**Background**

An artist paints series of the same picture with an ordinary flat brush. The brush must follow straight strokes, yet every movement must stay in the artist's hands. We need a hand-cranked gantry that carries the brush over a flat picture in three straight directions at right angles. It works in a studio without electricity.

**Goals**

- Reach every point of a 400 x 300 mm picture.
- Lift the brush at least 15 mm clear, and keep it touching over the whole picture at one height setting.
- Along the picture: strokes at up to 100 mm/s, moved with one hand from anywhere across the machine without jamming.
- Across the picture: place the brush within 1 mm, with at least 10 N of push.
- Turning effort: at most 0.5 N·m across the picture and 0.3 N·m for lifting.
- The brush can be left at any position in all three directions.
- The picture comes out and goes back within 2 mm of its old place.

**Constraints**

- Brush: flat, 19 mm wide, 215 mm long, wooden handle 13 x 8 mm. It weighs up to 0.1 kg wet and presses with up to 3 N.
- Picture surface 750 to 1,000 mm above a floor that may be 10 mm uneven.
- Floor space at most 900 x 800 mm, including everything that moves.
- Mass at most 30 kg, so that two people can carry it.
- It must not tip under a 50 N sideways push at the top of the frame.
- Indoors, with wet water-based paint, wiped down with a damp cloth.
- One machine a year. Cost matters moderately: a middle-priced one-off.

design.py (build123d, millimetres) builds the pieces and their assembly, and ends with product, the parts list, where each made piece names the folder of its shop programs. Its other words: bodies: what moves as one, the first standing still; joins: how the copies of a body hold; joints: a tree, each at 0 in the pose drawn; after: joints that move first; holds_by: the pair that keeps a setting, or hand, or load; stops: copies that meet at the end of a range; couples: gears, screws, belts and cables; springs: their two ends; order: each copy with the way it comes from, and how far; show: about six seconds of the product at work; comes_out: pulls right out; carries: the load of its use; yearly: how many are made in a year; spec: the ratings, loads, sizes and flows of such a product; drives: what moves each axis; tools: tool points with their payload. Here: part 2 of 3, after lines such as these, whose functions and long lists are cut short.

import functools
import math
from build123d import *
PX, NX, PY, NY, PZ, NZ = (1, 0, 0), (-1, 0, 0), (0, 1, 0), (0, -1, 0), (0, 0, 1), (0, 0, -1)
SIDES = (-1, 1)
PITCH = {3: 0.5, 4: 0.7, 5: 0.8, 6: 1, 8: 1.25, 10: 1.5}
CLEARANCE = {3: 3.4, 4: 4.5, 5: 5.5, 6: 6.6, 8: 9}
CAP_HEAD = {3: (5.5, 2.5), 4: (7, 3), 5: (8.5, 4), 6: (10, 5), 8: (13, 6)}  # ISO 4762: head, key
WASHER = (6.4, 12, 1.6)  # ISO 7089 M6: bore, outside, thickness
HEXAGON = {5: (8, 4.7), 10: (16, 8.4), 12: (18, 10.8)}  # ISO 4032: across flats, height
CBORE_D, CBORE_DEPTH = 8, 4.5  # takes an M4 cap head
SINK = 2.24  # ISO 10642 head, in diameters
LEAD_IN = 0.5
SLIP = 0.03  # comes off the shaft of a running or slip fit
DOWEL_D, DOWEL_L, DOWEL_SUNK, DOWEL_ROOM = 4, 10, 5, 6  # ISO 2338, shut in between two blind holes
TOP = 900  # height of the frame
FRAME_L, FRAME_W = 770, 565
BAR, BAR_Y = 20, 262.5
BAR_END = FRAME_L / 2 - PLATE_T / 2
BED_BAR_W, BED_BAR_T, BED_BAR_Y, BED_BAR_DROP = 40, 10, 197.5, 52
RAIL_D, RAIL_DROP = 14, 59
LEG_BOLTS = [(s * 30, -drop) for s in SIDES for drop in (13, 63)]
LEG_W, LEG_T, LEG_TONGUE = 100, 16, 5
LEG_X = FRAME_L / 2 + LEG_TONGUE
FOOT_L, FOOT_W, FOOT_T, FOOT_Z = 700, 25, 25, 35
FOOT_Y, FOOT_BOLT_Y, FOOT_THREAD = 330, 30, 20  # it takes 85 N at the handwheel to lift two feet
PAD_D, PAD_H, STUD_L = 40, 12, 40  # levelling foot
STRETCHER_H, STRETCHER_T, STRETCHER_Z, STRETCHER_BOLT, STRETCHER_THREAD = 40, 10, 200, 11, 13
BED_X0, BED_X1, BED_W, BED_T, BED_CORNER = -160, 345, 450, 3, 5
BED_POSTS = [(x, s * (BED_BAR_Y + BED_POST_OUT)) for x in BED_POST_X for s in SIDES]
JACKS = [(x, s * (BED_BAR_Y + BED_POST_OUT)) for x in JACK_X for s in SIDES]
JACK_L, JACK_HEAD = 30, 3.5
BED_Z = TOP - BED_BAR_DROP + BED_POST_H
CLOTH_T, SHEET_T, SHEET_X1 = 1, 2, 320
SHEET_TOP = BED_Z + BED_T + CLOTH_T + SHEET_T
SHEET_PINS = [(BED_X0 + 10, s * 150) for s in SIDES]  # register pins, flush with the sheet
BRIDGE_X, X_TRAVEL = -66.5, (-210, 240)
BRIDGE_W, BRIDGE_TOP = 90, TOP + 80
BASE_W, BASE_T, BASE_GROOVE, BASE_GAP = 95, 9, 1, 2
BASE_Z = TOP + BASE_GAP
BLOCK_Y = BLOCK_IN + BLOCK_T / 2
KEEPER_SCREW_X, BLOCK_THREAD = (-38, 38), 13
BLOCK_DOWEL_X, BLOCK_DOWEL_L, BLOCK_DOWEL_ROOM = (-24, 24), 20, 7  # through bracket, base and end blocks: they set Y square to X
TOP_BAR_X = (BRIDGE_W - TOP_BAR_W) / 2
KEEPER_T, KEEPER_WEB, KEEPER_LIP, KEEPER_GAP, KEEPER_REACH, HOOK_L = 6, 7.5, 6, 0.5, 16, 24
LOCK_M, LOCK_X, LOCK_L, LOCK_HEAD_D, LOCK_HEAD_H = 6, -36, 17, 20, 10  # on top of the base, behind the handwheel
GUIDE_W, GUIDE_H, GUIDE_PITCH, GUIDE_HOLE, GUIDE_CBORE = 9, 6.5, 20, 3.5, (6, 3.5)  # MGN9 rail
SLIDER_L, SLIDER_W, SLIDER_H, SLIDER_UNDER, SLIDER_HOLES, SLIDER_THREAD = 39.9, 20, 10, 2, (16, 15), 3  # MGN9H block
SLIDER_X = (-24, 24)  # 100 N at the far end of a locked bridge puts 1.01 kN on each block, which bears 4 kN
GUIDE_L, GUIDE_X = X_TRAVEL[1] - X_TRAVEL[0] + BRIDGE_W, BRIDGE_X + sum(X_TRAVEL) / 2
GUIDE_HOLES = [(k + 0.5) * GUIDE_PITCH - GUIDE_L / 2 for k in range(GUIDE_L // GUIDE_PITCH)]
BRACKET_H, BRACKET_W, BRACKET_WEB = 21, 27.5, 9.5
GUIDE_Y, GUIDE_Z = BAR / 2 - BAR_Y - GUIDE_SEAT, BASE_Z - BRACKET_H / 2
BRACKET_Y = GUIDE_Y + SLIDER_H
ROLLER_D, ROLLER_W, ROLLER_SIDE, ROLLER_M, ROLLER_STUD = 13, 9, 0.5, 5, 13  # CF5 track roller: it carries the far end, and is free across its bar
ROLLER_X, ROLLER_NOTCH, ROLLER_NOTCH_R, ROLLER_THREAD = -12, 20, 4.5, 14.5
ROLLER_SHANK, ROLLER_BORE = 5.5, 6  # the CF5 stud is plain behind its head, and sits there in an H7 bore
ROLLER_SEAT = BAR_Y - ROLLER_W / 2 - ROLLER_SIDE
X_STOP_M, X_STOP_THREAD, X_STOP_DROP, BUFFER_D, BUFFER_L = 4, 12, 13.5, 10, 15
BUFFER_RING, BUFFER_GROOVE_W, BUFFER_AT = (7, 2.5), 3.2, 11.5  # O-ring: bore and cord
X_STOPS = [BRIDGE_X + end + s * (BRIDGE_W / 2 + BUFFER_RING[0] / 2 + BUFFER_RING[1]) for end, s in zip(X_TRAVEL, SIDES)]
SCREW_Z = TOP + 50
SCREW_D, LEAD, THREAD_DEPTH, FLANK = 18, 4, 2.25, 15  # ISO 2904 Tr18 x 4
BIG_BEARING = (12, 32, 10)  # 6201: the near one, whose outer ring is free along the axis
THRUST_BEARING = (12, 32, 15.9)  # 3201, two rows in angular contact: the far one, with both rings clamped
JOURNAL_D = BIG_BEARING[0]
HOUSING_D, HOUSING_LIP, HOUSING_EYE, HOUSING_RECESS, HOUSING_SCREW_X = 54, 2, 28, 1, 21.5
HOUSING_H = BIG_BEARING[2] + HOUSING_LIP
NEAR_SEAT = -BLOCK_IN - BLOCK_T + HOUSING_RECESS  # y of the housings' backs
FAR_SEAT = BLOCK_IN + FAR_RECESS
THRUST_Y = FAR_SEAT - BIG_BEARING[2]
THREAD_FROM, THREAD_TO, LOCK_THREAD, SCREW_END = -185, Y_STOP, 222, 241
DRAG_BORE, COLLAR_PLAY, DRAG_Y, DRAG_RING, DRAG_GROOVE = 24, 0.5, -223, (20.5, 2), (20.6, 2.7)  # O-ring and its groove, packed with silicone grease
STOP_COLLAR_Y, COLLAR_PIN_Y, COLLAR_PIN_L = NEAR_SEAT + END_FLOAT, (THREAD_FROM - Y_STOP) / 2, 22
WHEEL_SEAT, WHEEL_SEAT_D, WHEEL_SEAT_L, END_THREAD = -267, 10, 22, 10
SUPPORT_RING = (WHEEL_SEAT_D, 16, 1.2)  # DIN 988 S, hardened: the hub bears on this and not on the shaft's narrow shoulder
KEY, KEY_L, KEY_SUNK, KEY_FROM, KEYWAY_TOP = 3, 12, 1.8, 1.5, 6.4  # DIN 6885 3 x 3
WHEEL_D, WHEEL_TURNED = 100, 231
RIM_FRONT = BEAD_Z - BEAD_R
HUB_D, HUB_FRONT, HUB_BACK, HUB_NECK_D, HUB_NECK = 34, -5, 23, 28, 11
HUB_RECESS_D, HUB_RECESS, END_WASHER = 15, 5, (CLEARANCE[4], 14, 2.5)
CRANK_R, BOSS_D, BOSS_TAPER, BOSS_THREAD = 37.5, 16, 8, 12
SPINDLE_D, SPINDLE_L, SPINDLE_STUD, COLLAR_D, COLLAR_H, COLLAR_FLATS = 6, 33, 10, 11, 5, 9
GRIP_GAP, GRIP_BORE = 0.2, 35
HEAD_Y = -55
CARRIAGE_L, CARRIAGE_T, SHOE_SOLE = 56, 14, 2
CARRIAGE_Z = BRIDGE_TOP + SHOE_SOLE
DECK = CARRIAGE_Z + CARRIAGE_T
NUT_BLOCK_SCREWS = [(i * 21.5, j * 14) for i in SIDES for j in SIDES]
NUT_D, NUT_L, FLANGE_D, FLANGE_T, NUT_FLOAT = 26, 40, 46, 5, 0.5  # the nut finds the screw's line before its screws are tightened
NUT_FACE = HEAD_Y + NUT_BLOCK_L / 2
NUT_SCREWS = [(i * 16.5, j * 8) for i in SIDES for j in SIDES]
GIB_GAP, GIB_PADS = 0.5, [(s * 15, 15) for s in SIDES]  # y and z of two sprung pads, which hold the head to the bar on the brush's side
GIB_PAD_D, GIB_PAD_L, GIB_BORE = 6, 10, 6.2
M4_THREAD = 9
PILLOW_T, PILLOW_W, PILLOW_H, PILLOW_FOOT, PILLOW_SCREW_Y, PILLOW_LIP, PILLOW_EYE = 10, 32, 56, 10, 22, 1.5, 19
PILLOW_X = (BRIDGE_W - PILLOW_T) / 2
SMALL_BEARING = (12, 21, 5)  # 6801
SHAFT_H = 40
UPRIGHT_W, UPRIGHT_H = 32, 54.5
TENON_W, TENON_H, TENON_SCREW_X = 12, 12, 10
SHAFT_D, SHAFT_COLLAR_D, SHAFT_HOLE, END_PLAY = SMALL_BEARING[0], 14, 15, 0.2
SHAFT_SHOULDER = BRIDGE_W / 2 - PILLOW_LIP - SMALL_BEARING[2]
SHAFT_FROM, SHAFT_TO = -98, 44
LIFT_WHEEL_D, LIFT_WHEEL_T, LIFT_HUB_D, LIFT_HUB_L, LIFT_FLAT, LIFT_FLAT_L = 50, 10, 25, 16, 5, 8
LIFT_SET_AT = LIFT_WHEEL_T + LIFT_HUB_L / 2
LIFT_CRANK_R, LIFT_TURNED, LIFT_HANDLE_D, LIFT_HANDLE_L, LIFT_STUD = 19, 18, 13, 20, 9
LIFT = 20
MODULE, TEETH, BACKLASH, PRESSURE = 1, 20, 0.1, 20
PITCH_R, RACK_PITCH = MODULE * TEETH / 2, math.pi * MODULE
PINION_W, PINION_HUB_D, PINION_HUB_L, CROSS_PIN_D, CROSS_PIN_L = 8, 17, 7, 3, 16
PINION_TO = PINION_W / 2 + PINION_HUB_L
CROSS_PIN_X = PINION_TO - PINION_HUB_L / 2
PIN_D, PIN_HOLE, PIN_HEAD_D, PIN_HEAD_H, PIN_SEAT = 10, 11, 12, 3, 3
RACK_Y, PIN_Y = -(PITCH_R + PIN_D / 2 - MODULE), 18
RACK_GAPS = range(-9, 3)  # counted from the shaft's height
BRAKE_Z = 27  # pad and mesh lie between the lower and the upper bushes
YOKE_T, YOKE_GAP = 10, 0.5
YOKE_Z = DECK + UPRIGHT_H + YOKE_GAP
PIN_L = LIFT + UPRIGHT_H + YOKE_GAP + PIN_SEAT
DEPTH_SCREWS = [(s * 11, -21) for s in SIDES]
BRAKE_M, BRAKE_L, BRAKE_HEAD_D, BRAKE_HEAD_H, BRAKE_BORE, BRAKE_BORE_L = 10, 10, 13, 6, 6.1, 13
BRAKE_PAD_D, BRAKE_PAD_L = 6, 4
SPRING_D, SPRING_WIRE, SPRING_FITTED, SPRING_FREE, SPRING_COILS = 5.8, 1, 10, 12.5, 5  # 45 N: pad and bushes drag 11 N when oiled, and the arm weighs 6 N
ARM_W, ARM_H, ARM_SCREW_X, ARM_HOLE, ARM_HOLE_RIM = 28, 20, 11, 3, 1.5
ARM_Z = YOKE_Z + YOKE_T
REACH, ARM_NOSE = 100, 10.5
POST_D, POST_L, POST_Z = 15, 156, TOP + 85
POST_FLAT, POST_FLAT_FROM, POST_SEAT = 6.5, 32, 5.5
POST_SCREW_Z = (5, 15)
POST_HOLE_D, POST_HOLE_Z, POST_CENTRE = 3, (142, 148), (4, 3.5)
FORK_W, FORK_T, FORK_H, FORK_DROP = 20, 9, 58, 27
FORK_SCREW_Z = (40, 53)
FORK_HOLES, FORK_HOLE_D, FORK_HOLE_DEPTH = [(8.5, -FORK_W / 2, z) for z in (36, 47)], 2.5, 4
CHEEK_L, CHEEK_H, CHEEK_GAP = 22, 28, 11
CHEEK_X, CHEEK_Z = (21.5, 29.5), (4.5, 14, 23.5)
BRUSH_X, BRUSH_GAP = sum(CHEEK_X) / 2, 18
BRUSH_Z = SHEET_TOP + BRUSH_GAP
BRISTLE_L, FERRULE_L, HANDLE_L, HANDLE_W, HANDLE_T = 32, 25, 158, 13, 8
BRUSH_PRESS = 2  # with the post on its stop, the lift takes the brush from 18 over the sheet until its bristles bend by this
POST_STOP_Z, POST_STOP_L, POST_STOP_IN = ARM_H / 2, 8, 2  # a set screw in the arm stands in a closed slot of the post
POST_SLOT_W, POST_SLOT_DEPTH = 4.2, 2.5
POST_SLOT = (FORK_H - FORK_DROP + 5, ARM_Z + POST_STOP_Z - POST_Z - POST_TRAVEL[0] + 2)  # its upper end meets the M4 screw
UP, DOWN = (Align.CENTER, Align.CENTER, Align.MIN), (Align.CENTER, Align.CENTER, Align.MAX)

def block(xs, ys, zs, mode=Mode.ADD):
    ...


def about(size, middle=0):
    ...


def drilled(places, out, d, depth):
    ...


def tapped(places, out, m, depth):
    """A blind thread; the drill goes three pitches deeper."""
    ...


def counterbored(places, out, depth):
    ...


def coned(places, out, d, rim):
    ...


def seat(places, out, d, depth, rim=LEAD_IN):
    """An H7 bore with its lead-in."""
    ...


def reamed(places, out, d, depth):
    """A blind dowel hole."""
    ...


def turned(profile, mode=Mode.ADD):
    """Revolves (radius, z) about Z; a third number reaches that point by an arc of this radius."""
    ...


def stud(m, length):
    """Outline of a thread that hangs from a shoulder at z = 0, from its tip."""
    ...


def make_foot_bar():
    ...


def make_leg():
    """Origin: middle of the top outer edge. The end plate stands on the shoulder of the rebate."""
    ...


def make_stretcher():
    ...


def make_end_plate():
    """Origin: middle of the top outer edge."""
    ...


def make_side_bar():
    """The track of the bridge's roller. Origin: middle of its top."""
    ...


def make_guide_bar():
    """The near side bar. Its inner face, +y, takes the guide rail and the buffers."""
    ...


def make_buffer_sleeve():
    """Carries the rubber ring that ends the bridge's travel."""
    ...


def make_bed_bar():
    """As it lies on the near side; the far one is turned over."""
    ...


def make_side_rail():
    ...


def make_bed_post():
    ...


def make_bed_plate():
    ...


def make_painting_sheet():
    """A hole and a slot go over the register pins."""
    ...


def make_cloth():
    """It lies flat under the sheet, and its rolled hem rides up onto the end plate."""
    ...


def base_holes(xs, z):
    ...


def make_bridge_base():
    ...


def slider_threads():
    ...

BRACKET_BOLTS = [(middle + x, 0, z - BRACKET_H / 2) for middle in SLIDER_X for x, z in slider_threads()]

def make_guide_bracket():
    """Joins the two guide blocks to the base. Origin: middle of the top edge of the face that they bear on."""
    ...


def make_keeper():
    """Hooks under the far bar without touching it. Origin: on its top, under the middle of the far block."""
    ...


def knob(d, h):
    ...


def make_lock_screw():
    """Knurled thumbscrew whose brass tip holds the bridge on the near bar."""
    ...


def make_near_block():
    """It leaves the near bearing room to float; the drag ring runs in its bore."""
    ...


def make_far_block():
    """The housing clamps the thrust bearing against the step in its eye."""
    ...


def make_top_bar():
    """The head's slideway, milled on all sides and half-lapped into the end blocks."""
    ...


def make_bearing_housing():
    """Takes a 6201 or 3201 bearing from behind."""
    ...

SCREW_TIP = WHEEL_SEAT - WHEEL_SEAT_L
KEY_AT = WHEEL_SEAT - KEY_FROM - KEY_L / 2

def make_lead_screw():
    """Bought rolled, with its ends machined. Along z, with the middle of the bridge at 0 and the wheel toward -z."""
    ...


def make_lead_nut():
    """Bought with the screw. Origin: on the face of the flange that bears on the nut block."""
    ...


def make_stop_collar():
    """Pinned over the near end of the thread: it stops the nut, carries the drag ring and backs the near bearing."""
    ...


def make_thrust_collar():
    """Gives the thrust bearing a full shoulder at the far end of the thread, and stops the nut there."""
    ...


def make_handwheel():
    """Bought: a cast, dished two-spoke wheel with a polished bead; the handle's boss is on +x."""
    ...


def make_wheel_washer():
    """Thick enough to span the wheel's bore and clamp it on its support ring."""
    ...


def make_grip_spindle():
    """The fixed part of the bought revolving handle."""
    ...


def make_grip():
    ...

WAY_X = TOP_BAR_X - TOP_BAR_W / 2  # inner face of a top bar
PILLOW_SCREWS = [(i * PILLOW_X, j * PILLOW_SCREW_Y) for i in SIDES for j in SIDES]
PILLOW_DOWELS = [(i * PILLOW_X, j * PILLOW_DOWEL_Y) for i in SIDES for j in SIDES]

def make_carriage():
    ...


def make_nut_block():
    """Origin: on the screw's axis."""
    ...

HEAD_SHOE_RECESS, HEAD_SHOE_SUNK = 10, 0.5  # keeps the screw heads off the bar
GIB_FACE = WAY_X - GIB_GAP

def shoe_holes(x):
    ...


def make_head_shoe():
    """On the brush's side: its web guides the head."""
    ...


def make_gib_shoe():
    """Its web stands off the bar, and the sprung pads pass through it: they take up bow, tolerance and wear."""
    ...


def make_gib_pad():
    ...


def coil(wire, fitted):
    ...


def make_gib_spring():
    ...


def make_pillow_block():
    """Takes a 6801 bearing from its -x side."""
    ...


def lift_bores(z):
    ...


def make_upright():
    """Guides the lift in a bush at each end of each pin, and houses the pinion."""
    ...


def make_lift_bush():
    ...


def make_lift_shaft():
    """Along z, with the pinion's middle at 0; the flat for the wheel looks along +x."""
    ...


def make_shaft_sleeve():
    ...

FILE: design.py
def make_pinion():
    base, root, tip = PITCH_R * math.cos(math.radians(PRESSURE)), PITCH_R - 1.25 * MODULE, PITCH_R + MODULE
    involute = lambda r: math.tan(math.acos(base / r)) - math.acos(base / r)
    half = lambda r: (math.pi * MODULE / 2 - BACKLASH) / (2 * PITCH_R) + involute(PITCH_R) - involute(max(r, base))
    polar = lambda r, a: (r * math.cos(a), r * math.sin(a))
    radii, sunk = [base + (tip - base) * k / 4 for k in range(5)], root - 0.5
    with BuildSketch() as tooth:
        with BuildLine():
            for s in SIDES:
                Line(polar(sunk, s * half(base)), polar(base, s * half(base)))
                Spline(*[polar(r, s * half(r)) for r in radii])
            ThreePointArc(polar(tip, -half(tip)), (tip, 0), polar(tip, half(tip)))
            Line(polar(sunk, -half(base)), polar(sunk, half(base)))
        make_face()
    with BuildPart() as pinion:
        with BuildSketch():
            Circle(root)
            with PolarLocations(0, TEETH):
                add(tooth.sketch)
        extrude(amount=PINION_W / 2, both=True)
        Cylinder(PINION_HUB_D / 2, PINION_TO, align=UP)
        seat([(0, 0, PINION_TO)], PZ, SHAFT_D, PINION_TO + PINION_W, 0.3)
        drilled([(0, PINION_HUB_D / 2, CROSS_PIN_X)], PY, CROSS_PIN_D, PINION_HUB_D)
    return pinion.part


PIN_R = (PIN_D - SLIP) / 2
PIN_MESH = LIFT + SHAFT_H  # the shaft's height on a lowered pin


def pin_outline():
    return [(PIN_R - LEAD_IN, PIN_L), (PIN_R, PIN_L - LEAD_IN), (PIN_R, 0)]


def make_lift_rack():
    """A round rack, with its teeth toward +y."""
    line, lean = PIN_D / 2 - MODULE, math.tan(math.radians(PRESSURE))
    half = lambda y: RACK_PITCH / 4 + (y - line) * lean
    with BuildPart() as rack:
        turned([(0, PIN_L), *pin_outline()[:2], (PIN_R, LEAD_IN), (PIN_R - LEAD_IN, 0), (0, 0)])
        with BuildSketch(Plane.YZ), Locations(*[(0, PIN_MESH + k * RACK_PITCH) for k in RACK_GAPS]):
            low, high = line - 1.25 * MODULE, line + 1.25 * MODULE
            Polygon((low, -half(low)), (high, -half(high)), (high, half(high)), (low, half(low)), align=None)
        extrude(amount=PIN_D, both=True, mode=Mode.SUBTRACT)
        tapped([(0, 0, PIN_L)], PZ, 4, M4_THREAD)
    return rack.part


def make_lift_pin():
    """The brake pad drags on its shank, and its head ends the rise."""
    with BuildPart() as pin:
        turned([(0, PIN_L), *pin_outline(), (PIN_HEAD_D / 2, 0), (PIN_HEAD_D / 2, -PIN_HEAD_H), (0, -PIN_HEAD_H)])
        tapped([(0, 0, PIN_L)], PZ, 4, M4_THREAD)
    return pin.part


def make_brake_screw():
    """Houses the spring and pad that keep the brush at any height."""
    with BuildPart() as screw:
        turned([(0, -BRAKE_L), *stud(BRAKE_M, BRAKE_L), *knob(BRAKE_HEAD_D, BRAKE_HEAD_H), (0, BRAKE_HEAD_H)])
        drilled([(0, 0, -BRAKE_L)], NZ, BRAKE_BORE, BRAKE_BORE_L)
    return screw.part


def make_brake_pad():
    with BuildPart() as pad:
        Cylinder(BRAKE_PAD_D / 2, BRAKE_PAD_L, align=UP)
    return pad.part


def make_brake_spring():
    return coil(SPRING_WIRE, SPRING_FITTED)


def make_lift_wheel():
    """Origin: on its outer face; the handle and the set screw are on +x."""
    rim, hub, end = LIFT_WHEEL_D / 2, LIFT_HUB_D / 2, LIFT_WHEEL_T + LIFT_HUB_L
    with BuildPart() as wheel:
        turned([(0, 0), *knob(2 * rim, LIFT_WHEEL_T), (hub, LIFT_WHEEL_T), (hub, end - LEAD_IN), (hub - LEAD_IN, end), (0, end)])
        seat([(0, 0, end)], PZ, SHAFT_D, end)
        drilled([(LIFT_CRANK_R, 0, 0)], NZ, 6, LIFT_WHEEL_T)
        drilled([(hub, 0, LIFT_SET_AT)], PX, 5, hub)
    return wheel.part


def make_lift_handle():
    with BuildPart() as handle:
        turned([(0, -LIFT_STUD), *stud(6, LIFT_STUD), *knob(LIFT_HANDLE_D, LIFT_HANDLE_L), (0, LIFT_HANDLE_L)])
    return handle.part


# ================================================================ arm, post and brush
def make_yoke():
    """The top slice of the head's body: it rises with the arm."""
    pins = [(0, y) for y in (RACK_Y, PIN_Y)]
    with BuildPart() as yoke:
        Box(UPRIGHT_W, CARRIAGE_L, YOKE_T, align=UP)
        seat([(x, y, 0) for x, y in pins], NZ, PIN_D, PIN_SEAT)
        counterbored([(x, y, YOKE_T) for x, y in pins], PZ, YOKE_T)
        drilled([(x, y, YOKE_T) for x, y in DEPTH_SCREWS + [(s * ARM_SCREW_X, 0) for s in SIDES]], PZ, 4, YOKE_T)
        reamed([(0, 0, YOKE_T)], PZ, DOWEL_D, DOWEL_SUNK)
    return yoke.part


ARM_SPAN = (-UPRIGHT_W / 2, REACH + ARM_NOSE)


def make_arm():
    with BuildPart() as arm:
        block(ARM_SPAN, about(ARM_W), (0, ARM_H))
        seat([(REACH, 0, ARM_H)], PZ, POST_D, ARM_H)
        coned([(REACH, 0, 0)], NZ, POST_D, LEAD_IN)
        reamed([(0, 0, 0)], NZ, DOWEL_D, DOWEL_ROOM)
        drilled([(0, 0, ARM_H)], PZ, ARM_HOLE, ARM_H)
        coned([(0, 0, ARM_H)], PZ, ARM_HOLE, ARM_HOLE_RIM)
        drilled([(s * ARM_SCREW_X, 0, ARM_H) for s in SIDES], PZ, CLEARANCE[4], ARM_H)
        drilled([(REACH, -ARM_W / 2, z) for z in POST_SCREW_Z], NY, 4, ARM_W / 2)
        drilled([(REACH, ARM_W / 2, POST_STOP_Z)], PY, 4, ARM_W / 2)
    return arm.part


POST_R = (POST_D - SLIP) / 2


def make_post():
    """The long flat takes the arm's clamp screws, the short one the fork; the slot keeps the slackened post from dropping."""
    with BuildPart() as post:
        turned([(0, 0), *knob(2 * POST_R, POST_L), (POST_CENTRE[0] / 2, POST_L), (0, POST_L - POST_CENTRE[1])])
        with BuildSketch(Plane((0, POST_D / 2, sum(POST_SLOT) / 2), x_dir=PZ, z_dir=PY)):
            SlotOverall(POST_SLOT[1] - POST_SLOT[0], POST_SLOT_W)
        extrude(amount=-POST_SLOT_DEPTH, mode=Mode.SUBTRACT)
        block(about(POST_D), (-POST_D, -POST_FLAT), (POST_FLAT_FROM, POST_L), Mode.SUBTRACT)
        block((POST_SEAT, POST_D), about(POST_D), (0, FORK_H - FORK_DROP), Mode.SUBTRACT)
        drilled([(POST_SEAT, 0, z - FORK_DROP) for z in FORK_SCREW_Z], PX, 4, POST_D)
        drilled([(0, -POST_R, POST_HOLE_Z[0])], NY, POST_HOLE_D, POST_D)
        drilled([(POST_R, 0, POST_HOLE_Z[1])], PX, POST_HOLE_D, POST_D)
    return post.part


FORK_BACK = POST_SEAT + FORK_T


def make_brush_fork():
    """Origin: on the post's axis, level with the fork's underside."""
    with BuildPart() as fork:
        block((POST_SEAT, FORK_BACK), about(FORK_W), (0, FORK_H))
        for s in SIDES:
            block((FORK_BACK, FORK_BACK + CHEEK_L), (s * CHEEK_GAP / 2, s * FORK_W / 2), (0, CHEEK_H))
        counterbored([(FORK_BACK, 0, z) for z in FORK_SCREW_Z], PX, FORK_T)
        drilled([(x, FORK_W / 2, z) for x in CHEEK_X for z in CHEEK_Z], PY, 4, FORK_W)
        drilled(FORK_HOLES, NY, FORK_HOLE_D, FORK_HOLE_DEPTH)
    return fork.part


# ================================================================ bought parts
def tapering(rows):
    """A loft through (z, shift along x, width, thickness, corner)."""
    with BuildPart() as part:
        for z, x, width, thick, corner in rows:
            with BuildSketch(Plane.XY.offset(z)), Locations((x, 0)):
                RectangleRounded(width, thick, corner)
        loft(ruled=True)
    return part.part


def make_bristles():
    return tapering([(0, 0, 19, 7, 2), (BRISTLE_L / 2, 0, 16, 7, 2), (BRISTLE_L, 0, 13, 5, 2)])


def make_ferrule():
    return tapering([(0, 0, 15, 6, 1.5), (FERRULE_L / 2, 0, 16, 9.5, 1.5), (FERRULE_L, 0, 16, 9.5, 1.5)])


def make_brush_handle():
    with BuildPart() as handle:
        add(tapering([(0, 0, HANDLE_W, HANDLE_T, 0.5), (40, 0, HANDLE_W, HANDLE_T, 0.5), (110, -0.5, 12, 7, 0.5), (HANDLE_L, -2, 10, 5.5, 0.5)]))
        drilled([(-2, HANDLE_T, HANDLE_L - 26)], PY, 5, 2 * HANDLE_T)
    return handle.part


def socket(key, top, depth):
    with BuildSketch(Plane.XY.offset(top)) as hexagon:
        RegularPolygon(key / 2, 6, major_radius=False)
    extrude(hexagon.sketch, -depth, mode=Mode.SUBTRACT)


def shank(m, length):
    return [(0, -length), (0.39 * m, -length), (m / 2, -length + 0.12 * m)]


@functools.cache
def make_cap_screw(m, length):
    head, key = CAP_HEAD[m]
    with BuildPart() as screw:
        turned([*shank(m, length), (m / 2, 0), (head / 2, 0), (head / 2, 0.9 * m), (head / 2 - 0.09 * m, m), (0, m)])
        socket(key, m, 0.55 * m)
    return screw.part


@functools.cache
def make_countersunk_screw(m, length):
    with BuildPart() as screw:
        turned([*shank(m, length), (m / 2, -(SINK - 1) * m / 2), (SINK * m / 2, 0), (0, 0)])
        socket(m / 2 + 0.5, 0, 0.4 * m)
    return screw.part


def make_button_screw(m, length):
    with BuildPart() as screw:
        turned([*shank(m, length), (m / 2, 0), (0.95 * m, 0), (0.95 * m, 0.08 * m), (0.39 * m, 0.55 * m, -m), (0, 0.55 * m)])
        socket(m / 2 + 0.5, 0.55 * m, 0.33 * m)
    return screw.part


def make_set_screw(m, length):
    with BuildPart() as screw:
        turned([*shank(m, length), (m / 2, 0), (0, 0)])
        socket(m / 2, 0, m / 2)
    return screw.part


def make_jack_screw():
    with BuildPart() as screw:
        turned([*shank(5, JACK_L), (2.5, 0), (0, 0)])
        with BuildSketch():
            RegularPolygon(HEXAGON[5][0] / 2, 6, major_radius=False)
        extrude(amount=JACK_HEAD)
    return screw.part


def make_nut(m):
    flats, height = HEXAGON[m]
    with BuildPart() as nut:
        with BuildSketch():
            RegularPolygon(flats / 2, 6, major_radius=False)
            Circle(m / 2, mode=Mode.SUBTRACT)
        extrude(amount=height)
    return nut.part


@functools.cache
def make_ring(bore, outside, height):
    with BuildPart() as ring:
        with BuildSketch():
            Circle(outside / 2)
            Circle(bore / 2, mode=Mode.SUBTRACT)
        extrude(amount=height)
    return ring.part


def race(size):
    return size[0] + 0.32 * (size[1] - size[0])


def ball_rows(size, play=0, mode=Mode.ADD):
    """The room that a bearing's balls sweep."""
    bore, outside, width = size
    rows = 2 if size == THRUST_BEARING else 1
    with Locations(*[(0, 0, (k + 0.5) * width / rows) for k in range(rows)]):
        Torus((bore + outside) / 4, (outside - bore) / 7 + play, mode=mode)


def make_inner_ring(size):
    with BuildPart() as ring:
        add(make_ring(size[0], race(size), size[2]))
        chamfer(ring.edges().filter_by(GeomType.CIRCLE).group_by(SortBy.RADIUS)[0], 0.3)
        ball_rows(size, 0.05, Mode.SUBTRACT)
    return ring.part


def make_outer_ring(size):
    """With its balls and shields."""
    inner, outer, width = race(size) / 2 + 0.05, size[1] / 2, size[2]
    shield = outer - 0.1 * (size[1] - size[0])
    with BuildPart() as ring:
        turned([(inner, 0.3), (shield, 0.3), (shield, 0), (outer - 0.3, 0), (outer, 0.3), (outer, width - 0.3), (outer - 0.3, width), (shield, width),
                (shield, width - 0.3), (inner, width - 0.3)])
        ball_rows(size)
    return ring.part


def make_lock_nut():
    """ISO 10511, M12 x 1."""
    with BuildPart() as nut:
        add(make_nut(JOURNAL_D))
        turned([(6, 0), (8.5, 0), (8.5, 10.8), (7.2, 14.4), (6, 14.4)])
    return nut.part


def make_o_ring(bore, cord):
    with BuildPart() as ring:
        Torus((bore + cord) / 2, cord / 2)
    return ring.part


def make_guide_rail():
    with BuildPart() as rail:
        Box(GUIDE_L, GUIDE_W, GUIDE_H, align=UP)
        holes = [(x, 0, GUIDE_H) for x in GUIDE_HOLES]
        drilled(holes, PZ, GUIDE_HOLE, GUIDE_H)
        drilled(holes, PZ, *GUIDE_CBORE)
    return rail.part


def make_guide_block():
    """Origin: on the rail's seat. Its preloaded balls and its wipers fill the gap round the rail."""
    with BuildPart() as slider:
        block(about(SLIDER_L), about(SLIDER_W), (SLIDER_UNDER, SLIDER_H))
        block(about(SLIDER_L), about(GUIDE_W + SLIP), (0, GUIDE_H + SLIP), Mode.SUBTRACT)
        drilled([(x, y, SLIDER_H) for x, y in slider_threads()], PZ, 3, SLIDER_THREAD)
    return slider.part


def make_roller_stud():
    side, race_r, end = ROLLER_M - 0.5, ROLLER_M / 2 + 1, ROLLER_W + 2 * ROLLER_SIDE
    with BuildPart() as axle:
        turned([*shank(ROLLER_M, ROLLER_STUD), (ROLLER_M / 2, 0), (side, 0), (side, ROLLER_SIDE - SLIP), (race_r, ROLLER_SIDE - SLIP),
                (race_r, end - ROLLER_SIDE + SLIP), (side, end - ROLLER_SIDE + SLIP), (side, end), (0, end)])
        socket(3, end, 3)
    return axle.part


def make_track_roller():
    """With its needles and seals."""
    with BuildPart() as roller:
        add(make_ring(ROLLER_M + 2 + SLIP, ROLLER_D, ROLLER_W))
        chamfer(roller.edges().filter_by(GeomType.CIRCLE).group_by(SortBy.RADIUS)[-1], 0.3)
    return roller.part


def make_key():
    with BuildPart() as key:
        with BuildSketch():
            SlotOverall(KEY_L, KEY)
        extrude(amount=KEY)
    return key.part


@functools.cache
def make_dowel(d, length):
    with BuildPart() as dowel:
        Cylinder(d / 2, length, align=UP)
        chamfer(dowel.edges().filter_by(GeomType.CIRCLE), 0.3)
    return dowel.part


def make_spring_pin(length):
    """At its fitted size; free, it is 0.3 larger."""
    with BuildPart() as pin:
        add(make_ring(0.6 * CROSS_PIN_D, CROSS_PIN_D, length))
        block((0, CROSS_PIN_D), about(0.3), (0, length), Mode.SUBTRACT)
    return pin.part


def make_levelling_foot():
    with BuildPart() as foot:
        turned([(0, 0), (PAD_D / 2, 0), (PAD_D / 2, PAD_H / 2), (9, PAD_H), (5, PAD_H), (5, PAD_H + STUD_L), (0, PAD_H + STUD_L)])
    return foot.part


# ================================================================ places
def at(place, up=PZ, x_dir=None):
    return Plane(place, z_dir=up, x_dir=x_dir).location


def on_bridge(x, y, z):
    return BRIDGE_X + x, y, z


def on_head(x, y, z):
    return BRIDGE_X + x, HEAD_Y + y, z


def half_turn(s):
    return Rot(0, 0, 0 if s > 0 else 180)


SHAFT_Z = DECK + SHAFT_H
SCREW_AXIS = at(on_bridge(0, 0, SCREW_Z), PY, PX) * Rot(0, 0, -WHEEL_TURNED)
WHEEL = SCREW_AXIS * Pos(0, 0, WHEEL_SEAT - HUB_BACK)
SPINDLE = WHEEL * at((CRANK_R, 0, RIM_FRONT), NZ, PX)
GRIP = SPINDLE * Pos(0, 0, COLLAR_H + GRIP_GAP)
PINION_AXIS = at(on_head(0, 0, SHAFT_Z), PX, NY)
SHAFT_AXIS = PINION_AXIS * Rot(0, 0, LIFT_TURNED)
LIFT_WHEEL = SHAFT_AXIS * Pos(0, 0, SHAFT_FROM)
FORK = Pos(on_head(REACH, 0, POST_Z - FORK_DROP))
HOUSINGS = [at(on_bridge(0, y, SCREW_Z), NY, PX) for y in (NEAR_SEAT, FAR_SEAT)]
NEAR_BEARING, FAR_BEARING = at(on_bridge(0, STOP_COLLAR_Y, SCREW_Z), NY, PX), at(on_bridge(0, THRUST_Y, SCREW_Z), PY, PX)
PILLOWS = [Pos(on_head(s * PILLOW_X, 0, DECK)) * half_turn(s) for s in SIDES]
PILLOW_SEATS = [at(on_head(s * SHAFT_SHOULDER, 0, SHAFT_Z), (s, 0, 0)) for s in SIDES]
GUIDE = at((GUIDE_X, GUIDE_Y, GUIDE_Z), PY, PX)
BUFFERS = [at((x, BAR / 2 - BAR_Y, TOP - X_STOP_DROP), PY) for x in X_STOPS]
ROLLER = at(on_bridge(ROLLER_X, ROLLER_SEAT, TOP + ROLLER_D / 2), PY, PX)
LOWER_BOLTS, UPPER_BOLTS = ([(x, BASE_Z + z) for x, _, z in BRACKET_BOLTS if (z > -BRACKET_H / 2) == upper] for upper in (False, True))
LOCK_AT = on_bridge(LOCK_X, -BAR_Y, TOP + LOCK_L)
HEAD_SHOES = [Pos(on_head(0, 0, SCREW_Z)) * half_turn(s) for s in SIDES]
GIBS = [at(on_head(-WAY_X, y, SCREW_Z + z), PX) for y, z in GIB_PADS]
BRAKE = at(on_head(-PIN_R, PIN_Y, DECK + BRAKE_Z), NX)
POST_SCREWS = [on_head(REACH, -POST_FLAT - 12, ARM_Z + z) for z in POST_SCREW_Z]


def brush_screws(side, length, holes):
    return [FORK * at((CHEEK_X[i], side * (HANDLE_T / 2 + length), CHEEK_Z[j]), (0, side, 0)) for i, j in holes]


if __name__ == "__main__":
    cap, sunk = make_cap_screw, make_countersunk_screw
    foot_bar, leg, end_plate, bed_bar, side_rail, bed_post = make_foot_bar(), make_leg(), make_end_plate(), make_bed_bar(), make_side_rail(), make_bed_post()
    top_bar, housing, pillow, bush = make_top_bar(), make_bearing_housing(), make_pillow_block(), make_lift_bush()
    slider, buffer_sleeve, buffer_ring, gib_pad, gib_spring = make_guide_block(), make_buffer_sleeve(), make_o_ring(*BUFFER_RING), make_gib_pad(), make_gib_spring()
    levelling_foot, foot_nut, jack, jack_nut, depth_screw = make_levelling_foot(), make_nut(10), make_jack_screw(), make_nut(5), make_set_screw(4, 10)
    small_outer, button, dowel = make_outer_ring(SMALL_BEARING), make_button_screw(4, 12), make_dowel(DOWEL_D, DOWEL_L)
    foot_x, bed_bar_z, flange_z = LEG_X - LEG_T / 2, TOP - BED_BAR_DROP, BASE_Z - KEEPER_T
    assembly = Compound(children=[
        *[Pos(s * foot_x, 0, FOOT_Z) * foot_bar for s in SIDES],  # Foot bar
        *[Pos(i * foot_x, j * FOOT_Y, 0) * levelling_foot for i in SIDES for j in SIDES],  # Levelling foot
        *[at((i * foot_x, j * FOOT_Y, FOOT_Z), NZ) * foot_nut for i in SIDES for j in SIDES],  # Foot nut
        *[at((i * foot_x, j * FOOT_BOLT_Y, FOOT_Z), NZ) * cap(8, 40) for i in SIDES for j in SIDES],  # Foot screw
        *[Pos(s * LEG_X, 0, TOP) * half_turn(s) * leg for s in SIDES],  # Leg
        Pos(0, 0, STRETCHER_Z) * make_stretcher(),  # Stretcher-1
        *[at((i * LEG_X, 0, STRETCHER_Z + j * STRETCHER_BOLT), (i, 0, 0)) * cap(5, 25) for i in SIDES for j in SIDES],  # Stretcher screw
        *[Pos(s * FRAME_L / 2, 0, TOP) * half_turn(s) * end_plate for s in SIDES],  # End plate
        *[at((s * LEG_X, y, TOP + z), (s, 0, 0)) * make_ring(*WASHER) for s in SIDES for y, z in LEG_BOLTS],  # Leg washer
        *[at((s * (LEG_X + WASHER[2]), y, TOP + z), (s, 0, 0)) * cap(6, 16) for s in SIDES for y, z in LEG_BOLTS],  # Leg screw
        Pos(0, -BAR_Y, TOP) * make_guide_bar(),  # Guide bar-1
        Pos(0, BAR_Y, TOP) * make_side_bar(),  # Side bar-1
        *[Pos(i * BAR_END, j * BAR_Y, TOP) * cap(5, 30) for i in SIDES for j in SIDES],  # Corner screw
        GUIDE * make_guide_rail(),  # Guide rail-1
        *[GUIDE * Pos(x, 0, GUIDE_H - GUIDE_CBORE[1]) * cap(3, 10) for x in GUIDE_HOLES],  # Guide rail screw
        *[place * buffer_sleeve for place in BUFFERS],  # Buffer sleeve
        *[place * Pos(0, 0, BUFFER_AT) * buffer_ring for place in BUFFERS],  # Buffer ring
        *[place * Pos(0, 0, BUFFER_L) * cap(X_STOP_M, 25) for place in BUFFERS],  # Bridge stop
        *[at((0, s * BAR_Y, TOP - RAIL_DROP), PX) * side_rail for s in SIDES],  # Side rail
        *[at((i * FRAME_L / 2, j * BAR_Y, TOP - RAIL_DROP), (i, 0, 0)) * cap(4, 16) for i in SIDES for j in SIDES],  # Rail screw
        Pos(0, -BED_BAR_Y, bed_bar_z) * bed_bar,  # Bed bar-1
        at((0, BED_BAR_Y, bed_bar_z - BED_BAR_T), NZ, PX) * bed_bar,  # Bed bar-2
        *[at((i * BAR_END, j * BED_BAR_Y, bed_bar_z - BED_BAR_T), NZ) * cap(4, 16) for i in SIDES for j in SIDES],  # Bed bar screw
        *[Pos(x, y, bed_bar_z) * bed_post for x, y in BED_POSTS],  # Bed post
        *[at((x, y, bed_bar_z - BED_BAR_T), NZ) * cap(5, 16) for x, y in BED_POSTS],  # Bed post screw
        *[Pos(x, y, BED_Z - JACK_HEAD) * jack for x, y in JACKS],  # Jack screw
        *[Pos(x, y, bed_bar_z) * jack_nut for x, y in JACKS],  # Jack nut
        Pos(0, 0, BED_Z) * make_bed_plate(),  # Bed plate-1
        *[Pos(x, y, BED_Z + BED_T) * sunk(3, 10) for x, y in BED_POSTS],  # Bed screw
        *[Pos(x, y, BED_Z) * make_dowel(DOWEL_D, SHEET_TOP - BED_Z) for x, y in SHEET_PINS],  # Sheet pin
        Pos(0, 0, BED_Z + BED_T) * make_cloth(),  # Cloth-1
        Pos(0, 0, SHEET_TOP - SHEET_T) * make_painting_sheet(),  # Painting sheet-1

        Pos(on_bridge(0, 0, BASE_Z)) * make_bridge_base(),  # Bridge base-1
        *[Pos(on_bridge(*place)) * make_dowel(DOWEL_D, BLOCK_DOWEL_L) for place in base_holes(BLOCK_DOWEL_X, flange_z)],  # Block dowel
        *[at(on_bridge(x, GUIDE_Y, GUIDE_Z), PY, PX) * slider for x in SLIDER_X],  # Guide block
        Pos(on_bridge(0, BRACKET_Y, BASE_Z)) * make_guide_bracket(),  # Guide bracket-1
        *[at(on_bridge(x, BRACKET_Y + BRACKET_WEB, z), PY) * cap(3, 12) for x, z in LOWER_BOLTS],  # Short guide screw
        *[at(on_bridge(x, BRACKET_Y + BRACKET_W, z), PY) * cap(3, 30) for x, z in UPPER_BOLTS],  # Long guide screw
        Pos(on_bridge(0, BLOCK_Y, BASE_Z)) * make_keeper(),  # Keeper-1
        *[at(on_bridge(*place), NZ) * cap(5, 25) for place in base_holes(KEEPER_SCREW_X, flange_z)],  # Keeper screw
        *[at(on_bridge(*place), NZ) * cap(5, 16) for place in base_holes([0], BASE_Z)],  # Base screw
        ROLLER * make_roller_stud(),  # Roller stud-1
        ROLLER * Pos(0, 0, ROLLER_SIDE) * make_track_roller(),  # Track roller-1
        Pos(LOCK_AT) * make_lock_screw(),  # Lock screw-1
        Pos(on_bridge(0, -BLOCK_Y, SCREW_Z)) * make_near_block(),  # Near block-1
        Pos(on_bridge(0, BLOCK_Y, SCREW_Z)) * make_far_block(),  # Far block-1
        *[Pos(on_bridge(s * TOP_BAR_X, 0, BRIDGE_TOP)) * top_bar for s in SIDES],  # Top bar
        *[Pos(on_bridge(i * TOP_BAR_X, j * BLOCK_Y, BRIDGE_TOP - CBORE_DEPTH)) * cap(4, 12) for i in SIDES for j in SIDES],  # Top bar screw
        *[place * housing for place in HOUSINGS],  # Bearing housing
        NEAR_BEARING * make_outer_ring(BIG_BEARING),  # Screw bearing outer-1
        NEAR_BEARING * make_inner_ring(BIG_BEARING),  # Screw bearing inner-1
        FAR_BEARING * make_outer_ring(THRUST_BEARING),  # Thrust bearing outer-1
        FAR_BEARING * make_inner_ring(THRUST_BEARING),  # Thrust bearing inner-1

        *[place * Pos(s * HOUSING_SCREW_X, 0, HOUSING_H) * cap(4, 20) for place in HOUSINGS for s in SIDES],  # Housing screw

        SCREW_AXIS * make_lead_screw(),  # Lead screw-1
        SCREW_AXIS * Pos(0, 0, STOP_COLLAR_Y) * make_stop_collar(),  # Stop collar-1
        SCREW_AXIS * at((0, -COLLAR_PIN_L / 2, COLLAR_PIN_Y), PY) * make_spring_pin(COLLAR_PIN_L),  # Collar pin-1
        SCREW_AXIS * Pos(0, 0, DRAG_Y) * make_o_ring(*DRAG_RING),  # Drag ring-1
        SCREW_AXIS * at((0, 0, THRUST_Y), NZ) * make_thrust_collar(),  # Thrust collar-1
        SCREW_AXIS * Pos(0, 0, THRUST_Y + THRUST_BEARING[2]) * make_lock_nut(),  # Lock nut-1
        SCREW_AXIS * Pos(0, 0, WHEEL_SEAT) * make_ring(*SUPPORT_RING),  # Support ring-1
        SCREW_AXIS * at((WHEEL_SEAT_D / 2 - KEY_SUNK, 0, KEY_AT), PX, PZ) * make_key(),  # Key-1
        WHEEL * make_handwheel(),  # Handwheel-1
        WHEEL * at((0, 0, HUB_FRONT + HUB_RECESS), NZ) * make_wheel_washer(),  # Wheel washer-1
        WHEEL * at((0, 0, HUB_FRONT + HUB_RECESS - END_WASHER[2]), NZ) * button,  # Wheel screw-1
        SPINDLE * make_grip_spindle(),  # Grip spindle-1
        GRIP * make_grip(),  # Grip-1

        Pos(on_head(0, 0, SCREW_Z)) * make_nut_block(),  # Nut block-1
        at(on_bridge(0, NUT_FACE, SCREW_Z), PY, PX) * make_lead_nut(),  # Lead nut-1
        *[at(on_bridge(x, NUT_FACE + FLANGE_T, SCREW_Z + z), PY) * button for x, z in NUT_SCREWS],  # Nut screw
        HEAD_SHOES[0] * make_gib_shoe(),  # Gib shoe-1
        HEAD_SHOES[1] * make_head_shoe(),  # Head shoe-1
        *[place * at(hole, PX) * sunk(4, 12) for place, x in zip(HEAD_SHOES, (GIB_FACE, WAY_X)) for hole in shoe_holes(x - HEAD_SHOE_SUNK)],  # Head shoe screw
        *[place * gib_pad for place in GIBS],  # Gib pad
        *[place * Pos(0, 0, GIB_PAD_L) * gib_spring for place in GIBS],  # Gib spring
        Pos(on_head(0, 0, CARRIAGE_Z)) * make_carriage(),  # Carriage-1
        *[Pos(on_head(x, y, DECK - CBORE_DEPTH)) * cap(4, 16) for x, y in NUT_BLOCK_SCREWS],  # Carriage screw
        Pos(on_head(0, 0, DECK)) * make_upright(),  # Upright-1
        *[at(on_head(s * TENON_SCREW_X, CBORE_DEPTH - CARRIAGE_L / 2, DECK - CARRIAGE_T / 2), NY) * cap(4, 25) for s in SIDES],  # Tenon screw
        *[at(on_head(*place), up) * bush for z, up in ((DECK, PZ), (DECK + UPRIGHT_H, NZ)) for place in lift_bores(z)],  # Lift bush
        *[Pos(on_head(x, y, DECK - DOWEL_SUNK)) * dowel for x, y in PILLOW_DOWELS],  # Pillow dowel
        *[place * pillow for place in PILLOWS],  # Pillow block
        *[Pos(on_head(x, y, DECK + PILLOW_FOOT)) * cap(4, 20) for x, y in PILLOW_SCREWS],  # Pillow screw
        *[place * small_outer for place in PILLOW_SEATS],  # Shaft bearing outer
        *[place * make_inner_ring(SMALL_BEARING) for place in PILLOW_SEATS],  # Shaft bearing inner
        at(on_head(-UPRIGHT_W / 2, PIN_Y, DECK + BRAKE_Z), NX) * make_brake_screw(),  # Brake screw-1
        BRAKE * Pos(0, 0, BRAKE_PAD_L) * make_brake_spring(),  # Brake spring-1
        BRAKE * make_brake_pad(),  # Brake pad-1

        SHAFT_AXIS * make_lift_shaft(),  # Lift shaft-1
        PINION_AXIS * make_pinion(),  # Pinion-1
        PINION_AXIS * at((0, -CROSS_PIN_L / 2, CROSS_PIN_X), PY) * make_spring_pin(CROSS_PIN_L),  # Cross pin-1
        SHAFT_AXIS * at((0, 0, -PINION_W / 2), NZ) * make_shaft_sleeve(),  # Shaft sleeve-1
        LIFT_WHEEL * make_lift_wheel(),  # Lift wheel-1
        LIFT_WHEEL * at((LIFT_FLAT + 8, 0, LIFT_SET_AT), PX) * make_set_screw(5, 8),  # Lift wheel screw-1
        LIFT_WHEEL * at((LIFT_CRANK_R, 0, 0), NZ) * make_lift_handle(),  # Lift handle-1

        Pos(on_head(0, RACK_Y, DECK - LIFT)) * make_lift_rack(),  # Lift rack-1
        Pos(on_head(0, PIN_Y, DECK - LIFT)) * make_lift_pin(),  # Lift pin-1
        Pos(on_head(0, 0, YOKE_Z)) * make_yoke(),  # Yoke-1
        *[Pos(on_head(0, y, ARM_Z - CBORE_DEPTH)) * cap(4, 10) for y in (RACK_Y, PIN_Y)],  # Yoke screw
        *[Pos(on_head(x, y, ARM_Z - YOKE_GAP)) * depth_screw for x, y in DEPTH_SCREWS],  # Depth screw
        Pos(on_head(0, 0, ARM_Z - DOWEL_SUNK)) * dowel,  # Arm dowel-1
        Pos(on_head(0, 0, ARM_Z)) * make_arm(),  # Arm-1
        *[Pos(on_head(s * ARM_SCREW_X, 0, ARM_Z + ARM_H)) * cap(4, 25) for s in SIDES],  # Arm screw
        *[at(place, NY) * cap(4, 12) for place in POST_SCREWS],  # Post screw
        at(on_head(REACH, POST_D / 2 - POST_STOP_IN + POST_STOP_L, ARM_Z + POST_STOP_Z), PY) * make_set_screw(4, POST_STOP_L),  # Post stop-1

        Pos(on_head(REACH, 0, POST_Z)) * make_post(),  # Post-1
        FORK * make_brush_fork(),  # Brush fork-1
        *[FORK * at((FORK_BACK - CBORE_DEPTH, 0, z), PX) * cap(4, 12) for z in FORK_SCREW_Z],  # Fork screw
        *[place * cap(4, 8) for place in brush_screws(-1, 8, [(0, 0), (0, 2)])],  # Short brush screw
        *[place * cap(4, 20) for place in brush_screws(-1, 20, [(0, 1), (1, 1)])],  # Long brush screw
        *[place * cap(4, 12) for place in brush_screws(1, 12, [(0, 0), (0, 2), (1, 1)])],  # Back brush screw
        Pos(on_head(REACH + BRUSH_X, 0, BRUSH_Z)) * make_bristles(),  # Bristles-1
        Pos(on_head(REACH + BRUSH_X, 0, BRUSH_Z + BRISTLE_L)) * make_ferrule(),  # Ferrule-1
        Pos(on_head(REACH + BRUSH_X, 0, BRUSH_Z + BRISTLE_L + FERRULE_L)) * make_brush_handle(),  # Brush handle-1
    ])


# ================================================================ product
ALU, STAINLESS, ACETAL, BLACK, BRIGHT = "aluminium 6061-T6", "stainless steel 303", "acetal (POM)", "black anodised", "stainless steel"


def made(name, material, finish, **more):
    return {name: {"folder": name.lower().replace(" ", "_"), "material": material, "finish": finish, **more}}


def bought(name, what, **more):
    return {name: {"bought": what, **more}}


def screw(name, what):
    return bought(name, what, finish=BRIGHT)


def male(m, start, end):
    return [{"male": True, "d": m, "pitch": PITCH[m], "from": [0, 0, start], "to": [0, 0, end]}]


def patched(name, m, length, grams, kind="set screw"):
    """A screw that stays where it is set."""
    return bought(name, f"self-locking {kind} M{m} x {length}, nylon patch to DIN 267-28", finish=BRIGHT, material="stainless steel",
                  grams=grams, threads=male(m, 0, -length))


def female(m, start, end):
    return [{"male": False, "d": m, "pitch": PITCH[m], "from": list(start), "to": list(end)}]


def copies(name, count=1, first=1):
    return [f"{name}-{k}" for k in range(first, first + count)]


def coiled(copy, place, pad, length):
    """A spring of the head that stands behind its pad."""
    start, end = (["head", tuple((place * Pos(0, 0, z)).position)] for z in (pad, pad + length))
    return {"copy": copy, "from": start, "to": end}


def put(names, way=None, travel=None, **more):
    step = {"put": [names] if isinstance(names, str) else names, **more}
    return {**step, "from": list(way), "travel": travel} if way else step


def group(name, *steps):
    return {"group": name, "steps": list(steps)}


BRUSH = "flat brush, 19 mm, wooden handle"
LINEAR_GUIDE = f"miniature linear ball guide MGN9H, stainless, light preload, rail {GUIDE_L} with two wiper-sealed blocks"
TRACK_ROLLER = "stud-type needle bearing track roller CF5, 13 x 9, sealed, stainless"
LEAD_SCREW = "rolled lead screw Tr18 x 4, stainless, ends machined by its supplier, with flanged bronze nut"
THRUST = "double-row angular contact ball bearing 3201-2Z, 12 x 32 x 15.9"
HANDLE = "revolving handle for a 100 handwheel, aluminium, stud M6"
SLACK = {"lower post screw": 180, "upper post screw": 180}
TURN = LEAD / 360
LIFT_RATE = math.radians(PITCH_R)
RAISED, TOUCHING = LIFT / LIFT_RATE, BRUSH_PRESS / LIFT_RATE

product = {
    "name": "Hand-cranked Cartesian painting gantry",
    "yearly": 1,
    "pieces": {
        **{k: v for name in ("Foot bar", "Leg", "Stretcher", "End plate", "Guide bar", "Side bar", "Bed bar", "Near block", "Far block",
                             "Guide bracket", "Keeper", "Buffer sleeve", "Top bar", "Bearing housing", "Nut block", "Carriage", "Yoke", "Arm", "Brush fork")
           for k, v in made(name, ALU, BLACK).items()},
        **made("Bridge base", ALU, BLACK, threads=female(LOCK_M, (LOCK_X, -BAR_Y, BASE_T), (LOCK_X, -BAR_Y, 0))),
        **made("Side rail", STAINLESS, BRIGHT), **made("Bed post", STAINLESS, BRIGHT),
        **made("Bed plate", "aluminium 5052-H32", BLACK), **made("Painting sheet", "acrylic", "clear"),
        **made("Head shoe", ACETAL, "black plastic"), **made("Gib shoe", ACETAL, "black plastic"), **made("Gib pad", ACETAL, "black plastic"),
        **made("Gib spring", "spring steel", "steel"),
        **made("Lock screw", "brass C360", "black paint", threads=male(LOCK_M, -2 * PITCH[LOCK_M], -LOCK_L)),
        **made("Stop collar", STAINLESS, BRIGHT), **made("Thrust collar", STAINLESS, BRIGHT), **made("Wheel washer", STAINLESS, BRIGHT),
        **made("Pillow block", ALU, "aluminium"), **made("Lift bush", "phosphor bronze", "bronze"),
        **made("Lift shaft", STAINLESS, BRIGHT), **made("Shaft sleeve", STAINLESS, BRIGHT), **made("Pinion", "brass C360", "brass"),
        **made("Lift rack", STAINLESS, BRIGHT), **made("Lift pin", STAINLESS, BRIGHT),
        **made("Upright", ALU, BLACK, threads=female(BRAKE_M, (-UPRIGHT_W / 2, PIN_Y, BRAKE_Z), (-PIN_HOLE / 2, PIN_Y, BRAKE_Z))),
        **made("Brake screw", "brass C360", "brass", threads=male(BRAKE_M, -2 * PITCH[BRAKE_M], -BRAKE_L)),
        **made("Brake spring", "spring steel", "steel"), **made("Brake pad", "phosphor bronze", "bronze"),
        **made("Lift wheel", STAINLESS, BRIGHT, threads=female(6, (LIFT_CRANK_R, 0, 0), (LIFT_CRANK_R, 0, LIFT_WHEEL_T))),
        **made("Lift handle", STAINLESS, BRIGHT, threads=male(6, -2 * PITCH[6], -LIFT_STUD)),
        **made("Post", STAINLESS, BRIGHT),
        **bought("Levelling foot", "levelling foot, pad 40, stud M10 x 40", finish="black plastic", material="steel", grams=60, threads=male(10, PAD_H, PAD_H + STUD_L)),
        **bought("Guide rail", LINEAR_GUIDE, finish=BRIGHT, material="stainless steel", grams=205),
        **bought("Guide block", LINEAR_GUIDE, finish=BRIGHT, material="stainless steel", grams=26,
                 threads=[t for x, y in slider_threads() for t in female(3, (x, y, SLIDER_H), (x, y, SLIDER_H - SLIDER_THREAD))]),
        **bought("Roller stud", TRACK_ROLLER, finish=BRIGHT, material="stainless steel", grams=5, threads=male(ROLLER_M, -ROLLER_SHANK, -ROLLER_STUD)),
        **bought("Track roller", TRACK_ROLLER, finish=BRIGHT, material="stainless steel", grams=6),
        **bought("Lead screw", LEAD_SCREW, finish=BRIGHT, material="stainless steel", grams=706,
                 threads=[*female(4, (0, 0, SCREW_TIP), (0, 0, SCREW_TIP + END_THREAD)),
                          {"male": True, "d": JOURNAL_D, "pitch": 1, "from": [0, 0, LOCK_THREAD], "to": [0, 0, SCREW_END]}]),
        **bought("Lead nut", LEAD_SCREW, finish="bronze", material="bronze", grams=150),
        **bought("Handwheel", "cast aluminium two-spoke handwheel 100, polished rim, bore 10 H7 with keyway", finish="aluminium", material="aluminium",
                 grams=225, threads=female(6, (CRANK_R, 0, RIM_FRONT), (CRANK_R, 0, RIM_FRONT + BOSS_THREAD))),
        **bought("Grip spindle", HANDLE, finish=BRIGHT, material="stainless steel", grams=13, threads=male(6, -2 * PITCH[6], -SPINDLE_STUD)),
        **bought("Grip", HANDLE, finish="aluminium", material="aluminium", grams=10),
        **bought("Cloth", "cotton jersey cloth", finish="#6c6a75 fabric", material="fabric", grams=60, prop=True),
        **bought("Bristles", BRUSH, finish="white plastic", material="bristle", grams=3),
        **bought("Ferrule", BRUSH, finish="white paint", material="aluminium", grams=4),
        **bought("Brush handle", BRUSH, finish="maple", material="maple", grams=9),
        **bought("Screw bearing outer", "BEARING 6201"), **bought("Screw bearing inner", "BEARING 6201"),
        **bought("Shaft bearing outer", "BEARING 6801"), **bought("Shaft bearing inner", "BEARING 6801"),
        **bought("Thrust bearing outer", THRUST, finish="steel", material="bearing steel", grams=38),
        **bought("Thrust bearing inner", THRUST, finish="steel", material="bearing steel", grams=14),
        **bought("Drag ring", "ORING 20.5x2"), **bought("Buffer ring", "ORING 7x2.5"),
        **bought("Support ring", "support ring DIN 988 S 10 x 16 x 1.2", finish="steel", material="spring steel", grams=1.2),
        **bought("Key", "parallel key DIN 6885 A 3 x 3 x 12", finish="steel", material="steel", grams=1),
        **bought("Cross pin", "spring pin ISO 8752 3 x 16", finish="steel", material="spring steel", grams=0.6),
        **bought("Collar pin", "spring pin ISO 8752 3 x 22", finish="steel", material="spring steel", grams=0.8),
        **bought("Arm dowel", "ISO2338 4x10"), **bought("Pillow dowel", "ISO2338 4x10"), **bought("Block dowel", "ISO2338 4x20"),
        **patched("Depth screw", 4, 10, 0.7), **patched("Post stop", 4, POST_STOP_L, 0.5), **patched("Wheel screw", 4, 12, 1.6, "button head screw"),
        **bought("Rail screw", "ISO4762 M4x16", finish="blackened steel"),
        **{k: v for name, what in {
            "Foot nut": "ISO4032 M10", "Foot screw": "ISO4762 M8x40", "Stretcher screw": "ISO4762 M5x25", "Leg washer": "ISO7089 M6",
            "Leg screw": "ISO4762 M6x16", "Corner screw": "ISO4762 M5x30", "Bed bar screw": "ISO4762 M4x16", "Bed post screw": "ISO4762 M5x16",
            "Jack screw": "ISO4017 M5x30", "Jack nut": "ISO4032 M5", "Bed screw": "ISO10642 M3x10", "Keeper screw": "ISO4762 M5x25",
            "Guide rail screw": "ISO4762 M3x10", "Short guide screw": "ISO4762 M3x12", "Long guide screw": "ISO4762 M3x30",
            "Bridge stop": "ISO4762 M4x25", "Base screw": "ISO4762 M5x16", "Sheet pin": "ISO2338 4x6",
            "Top bar screw": "ISO4762 M4x12", "Housing screw": "ISO4762 M4x20",
            "Lock nut": "ISO10511 M12x1", "Nut screw": "ISO7380 M4x12", "Head shoe screw": "ISO10642 M4x12",
            "Carriage screw": "ISO4762 M4x16", "Tenon screw": "ISO4762 M4x25", "Pillow screw": "ISO4762 M4x20", "Lift wheel screw": "ISO4026 M5x8",
            "Yoke screw": "ISO4762 M4x10", "Arm screw": "ISO4762 M4x25", "Post screw": "ISO4762 M4x12",
            "Fork screw": "ISO4762 M4x12", "Short brush screw": "ISO4762 M4x8", "Long brush screw": "ISO4762 M4x20",
            "Back brush screw": "ISO4762 M4x12"}.items() for k, v in screw(name, what).items()},
    },
    "bodies": {
        "frame": ["End plate-1"],
        "bridge": ["Bridge base-1", "Guide bracket-1", "Keeper-1", "Roller stud-1", "Near block-1", "Far block-1", *copies("Guide block", 2),
                   *copies("Short guide screw", 4), *copies("Long guide screw", 4), *copies("Block dowel", 4), *copies("Keeper screw", 4),
                   *copies("Base screw", 2), *copies("Top bar", 2), *copies("Top bar screw", 4), *copies("Bearing housing", 2),
                   "Screw bearing outer-1", "Thrust bearing outer-1", *copies("Housing screw", 4)],
        "roller": ["Track roller-1"],
        "lock": ["Lock screw-1"],
        "handwheel": ["Lead screw-1", "Stop collar-1", "Collar pin-1", "Drag ring-1", "Thrust collar-1", "Lock nut-1", "Screw bearing inner-1",
                      "Thrust bearing inner-1", "Support ring-1", "Key-1", "Handwheel-1", "Wheel washer-1", "Wheel screw-1", "Grip spindle-1"],
        "grip": ["Grip-1"],
        "head": ["Nut block-1", "Lead nut-1", "Carriage-1", "Upright-1", "Brake screw-1", "Brake spring-1", "Brake pad-1", *copies("Nut screw", 4),
                 "Head shoe-1", "Gib shoe-1", *copies("Gib pad", 2), *copies("Gib spring", 2), *copies("Head shoe screw", 4), *copies("Carriage screw", 4),
                 *copies("Tenon screw", 2), *copies("Lift bush", 4), *copies("Pillow block", 2), *copies("Pillow dowel", 4), *copies("Pillow screw", 4),
                 *copies("Shaft bearing outer", 2)],
        "lift wheel": ["Lift shaft-1", "Pinion-1", "Cross pin-1", "Shaft sleeve-1", "Lift wheel-1", "Lift wheel screw-1", "Lift handle-1", *copies("Shaft bearing inner", 2)],
        "arm": ["Lift rack-1", "Lift pin-1", "Yoke-1", "Arm dowel-1", "Arm-1", *copies("Yoke screw", 2), *copies("Depth screw", 2), *copies("Arm screw", 2),
                "Post stop-1"],
        "lower post screw": ["Post screw-1"],
        "upper post screw": ["Post screw-2"],
        "post": ["Post-1", "Brush fork-1", "Bristles-1", "Ferrule-1", "Brush handle-1", *copies("Fork screw", 2), *copies("Short brush screw", 2),
                 *copies("Long brush screw", 2), *copies("Back brush screw", 3)],
    },
    "joins": [
        ["Cloth-1", "Bed plate-1", "rests"], ["Painting sheet-1", "Cloth-1", "rests"],
        *[[name, "Upright-1", "glue"] for name in copies("Lift bush", 4)],
        ["Grip spindle-1", "Handwheel-1", "glue"], ["Lift handle-1", "Lift wheel-1", "glue"],  # threadlocker, where a hand could unscrew them
        *[[f"Shaft bearing outer-{k}", f"Pillow block-{k}", "press"] for k in (1, 2)],
        ["Cross pin-1", "Pinion-1", "press"], ["Collar pin-1", "Stop collar-1", "press"], ["Screw bearing inner-1", "Lead screw-1", "press"],
        *[[name, "Bridge base-1", "press"] for name in copies("Block dowel", 4)],
        *[[name, "Bed plate-1", "press"] for name in copies("Sheet pin", 2)],
    ],
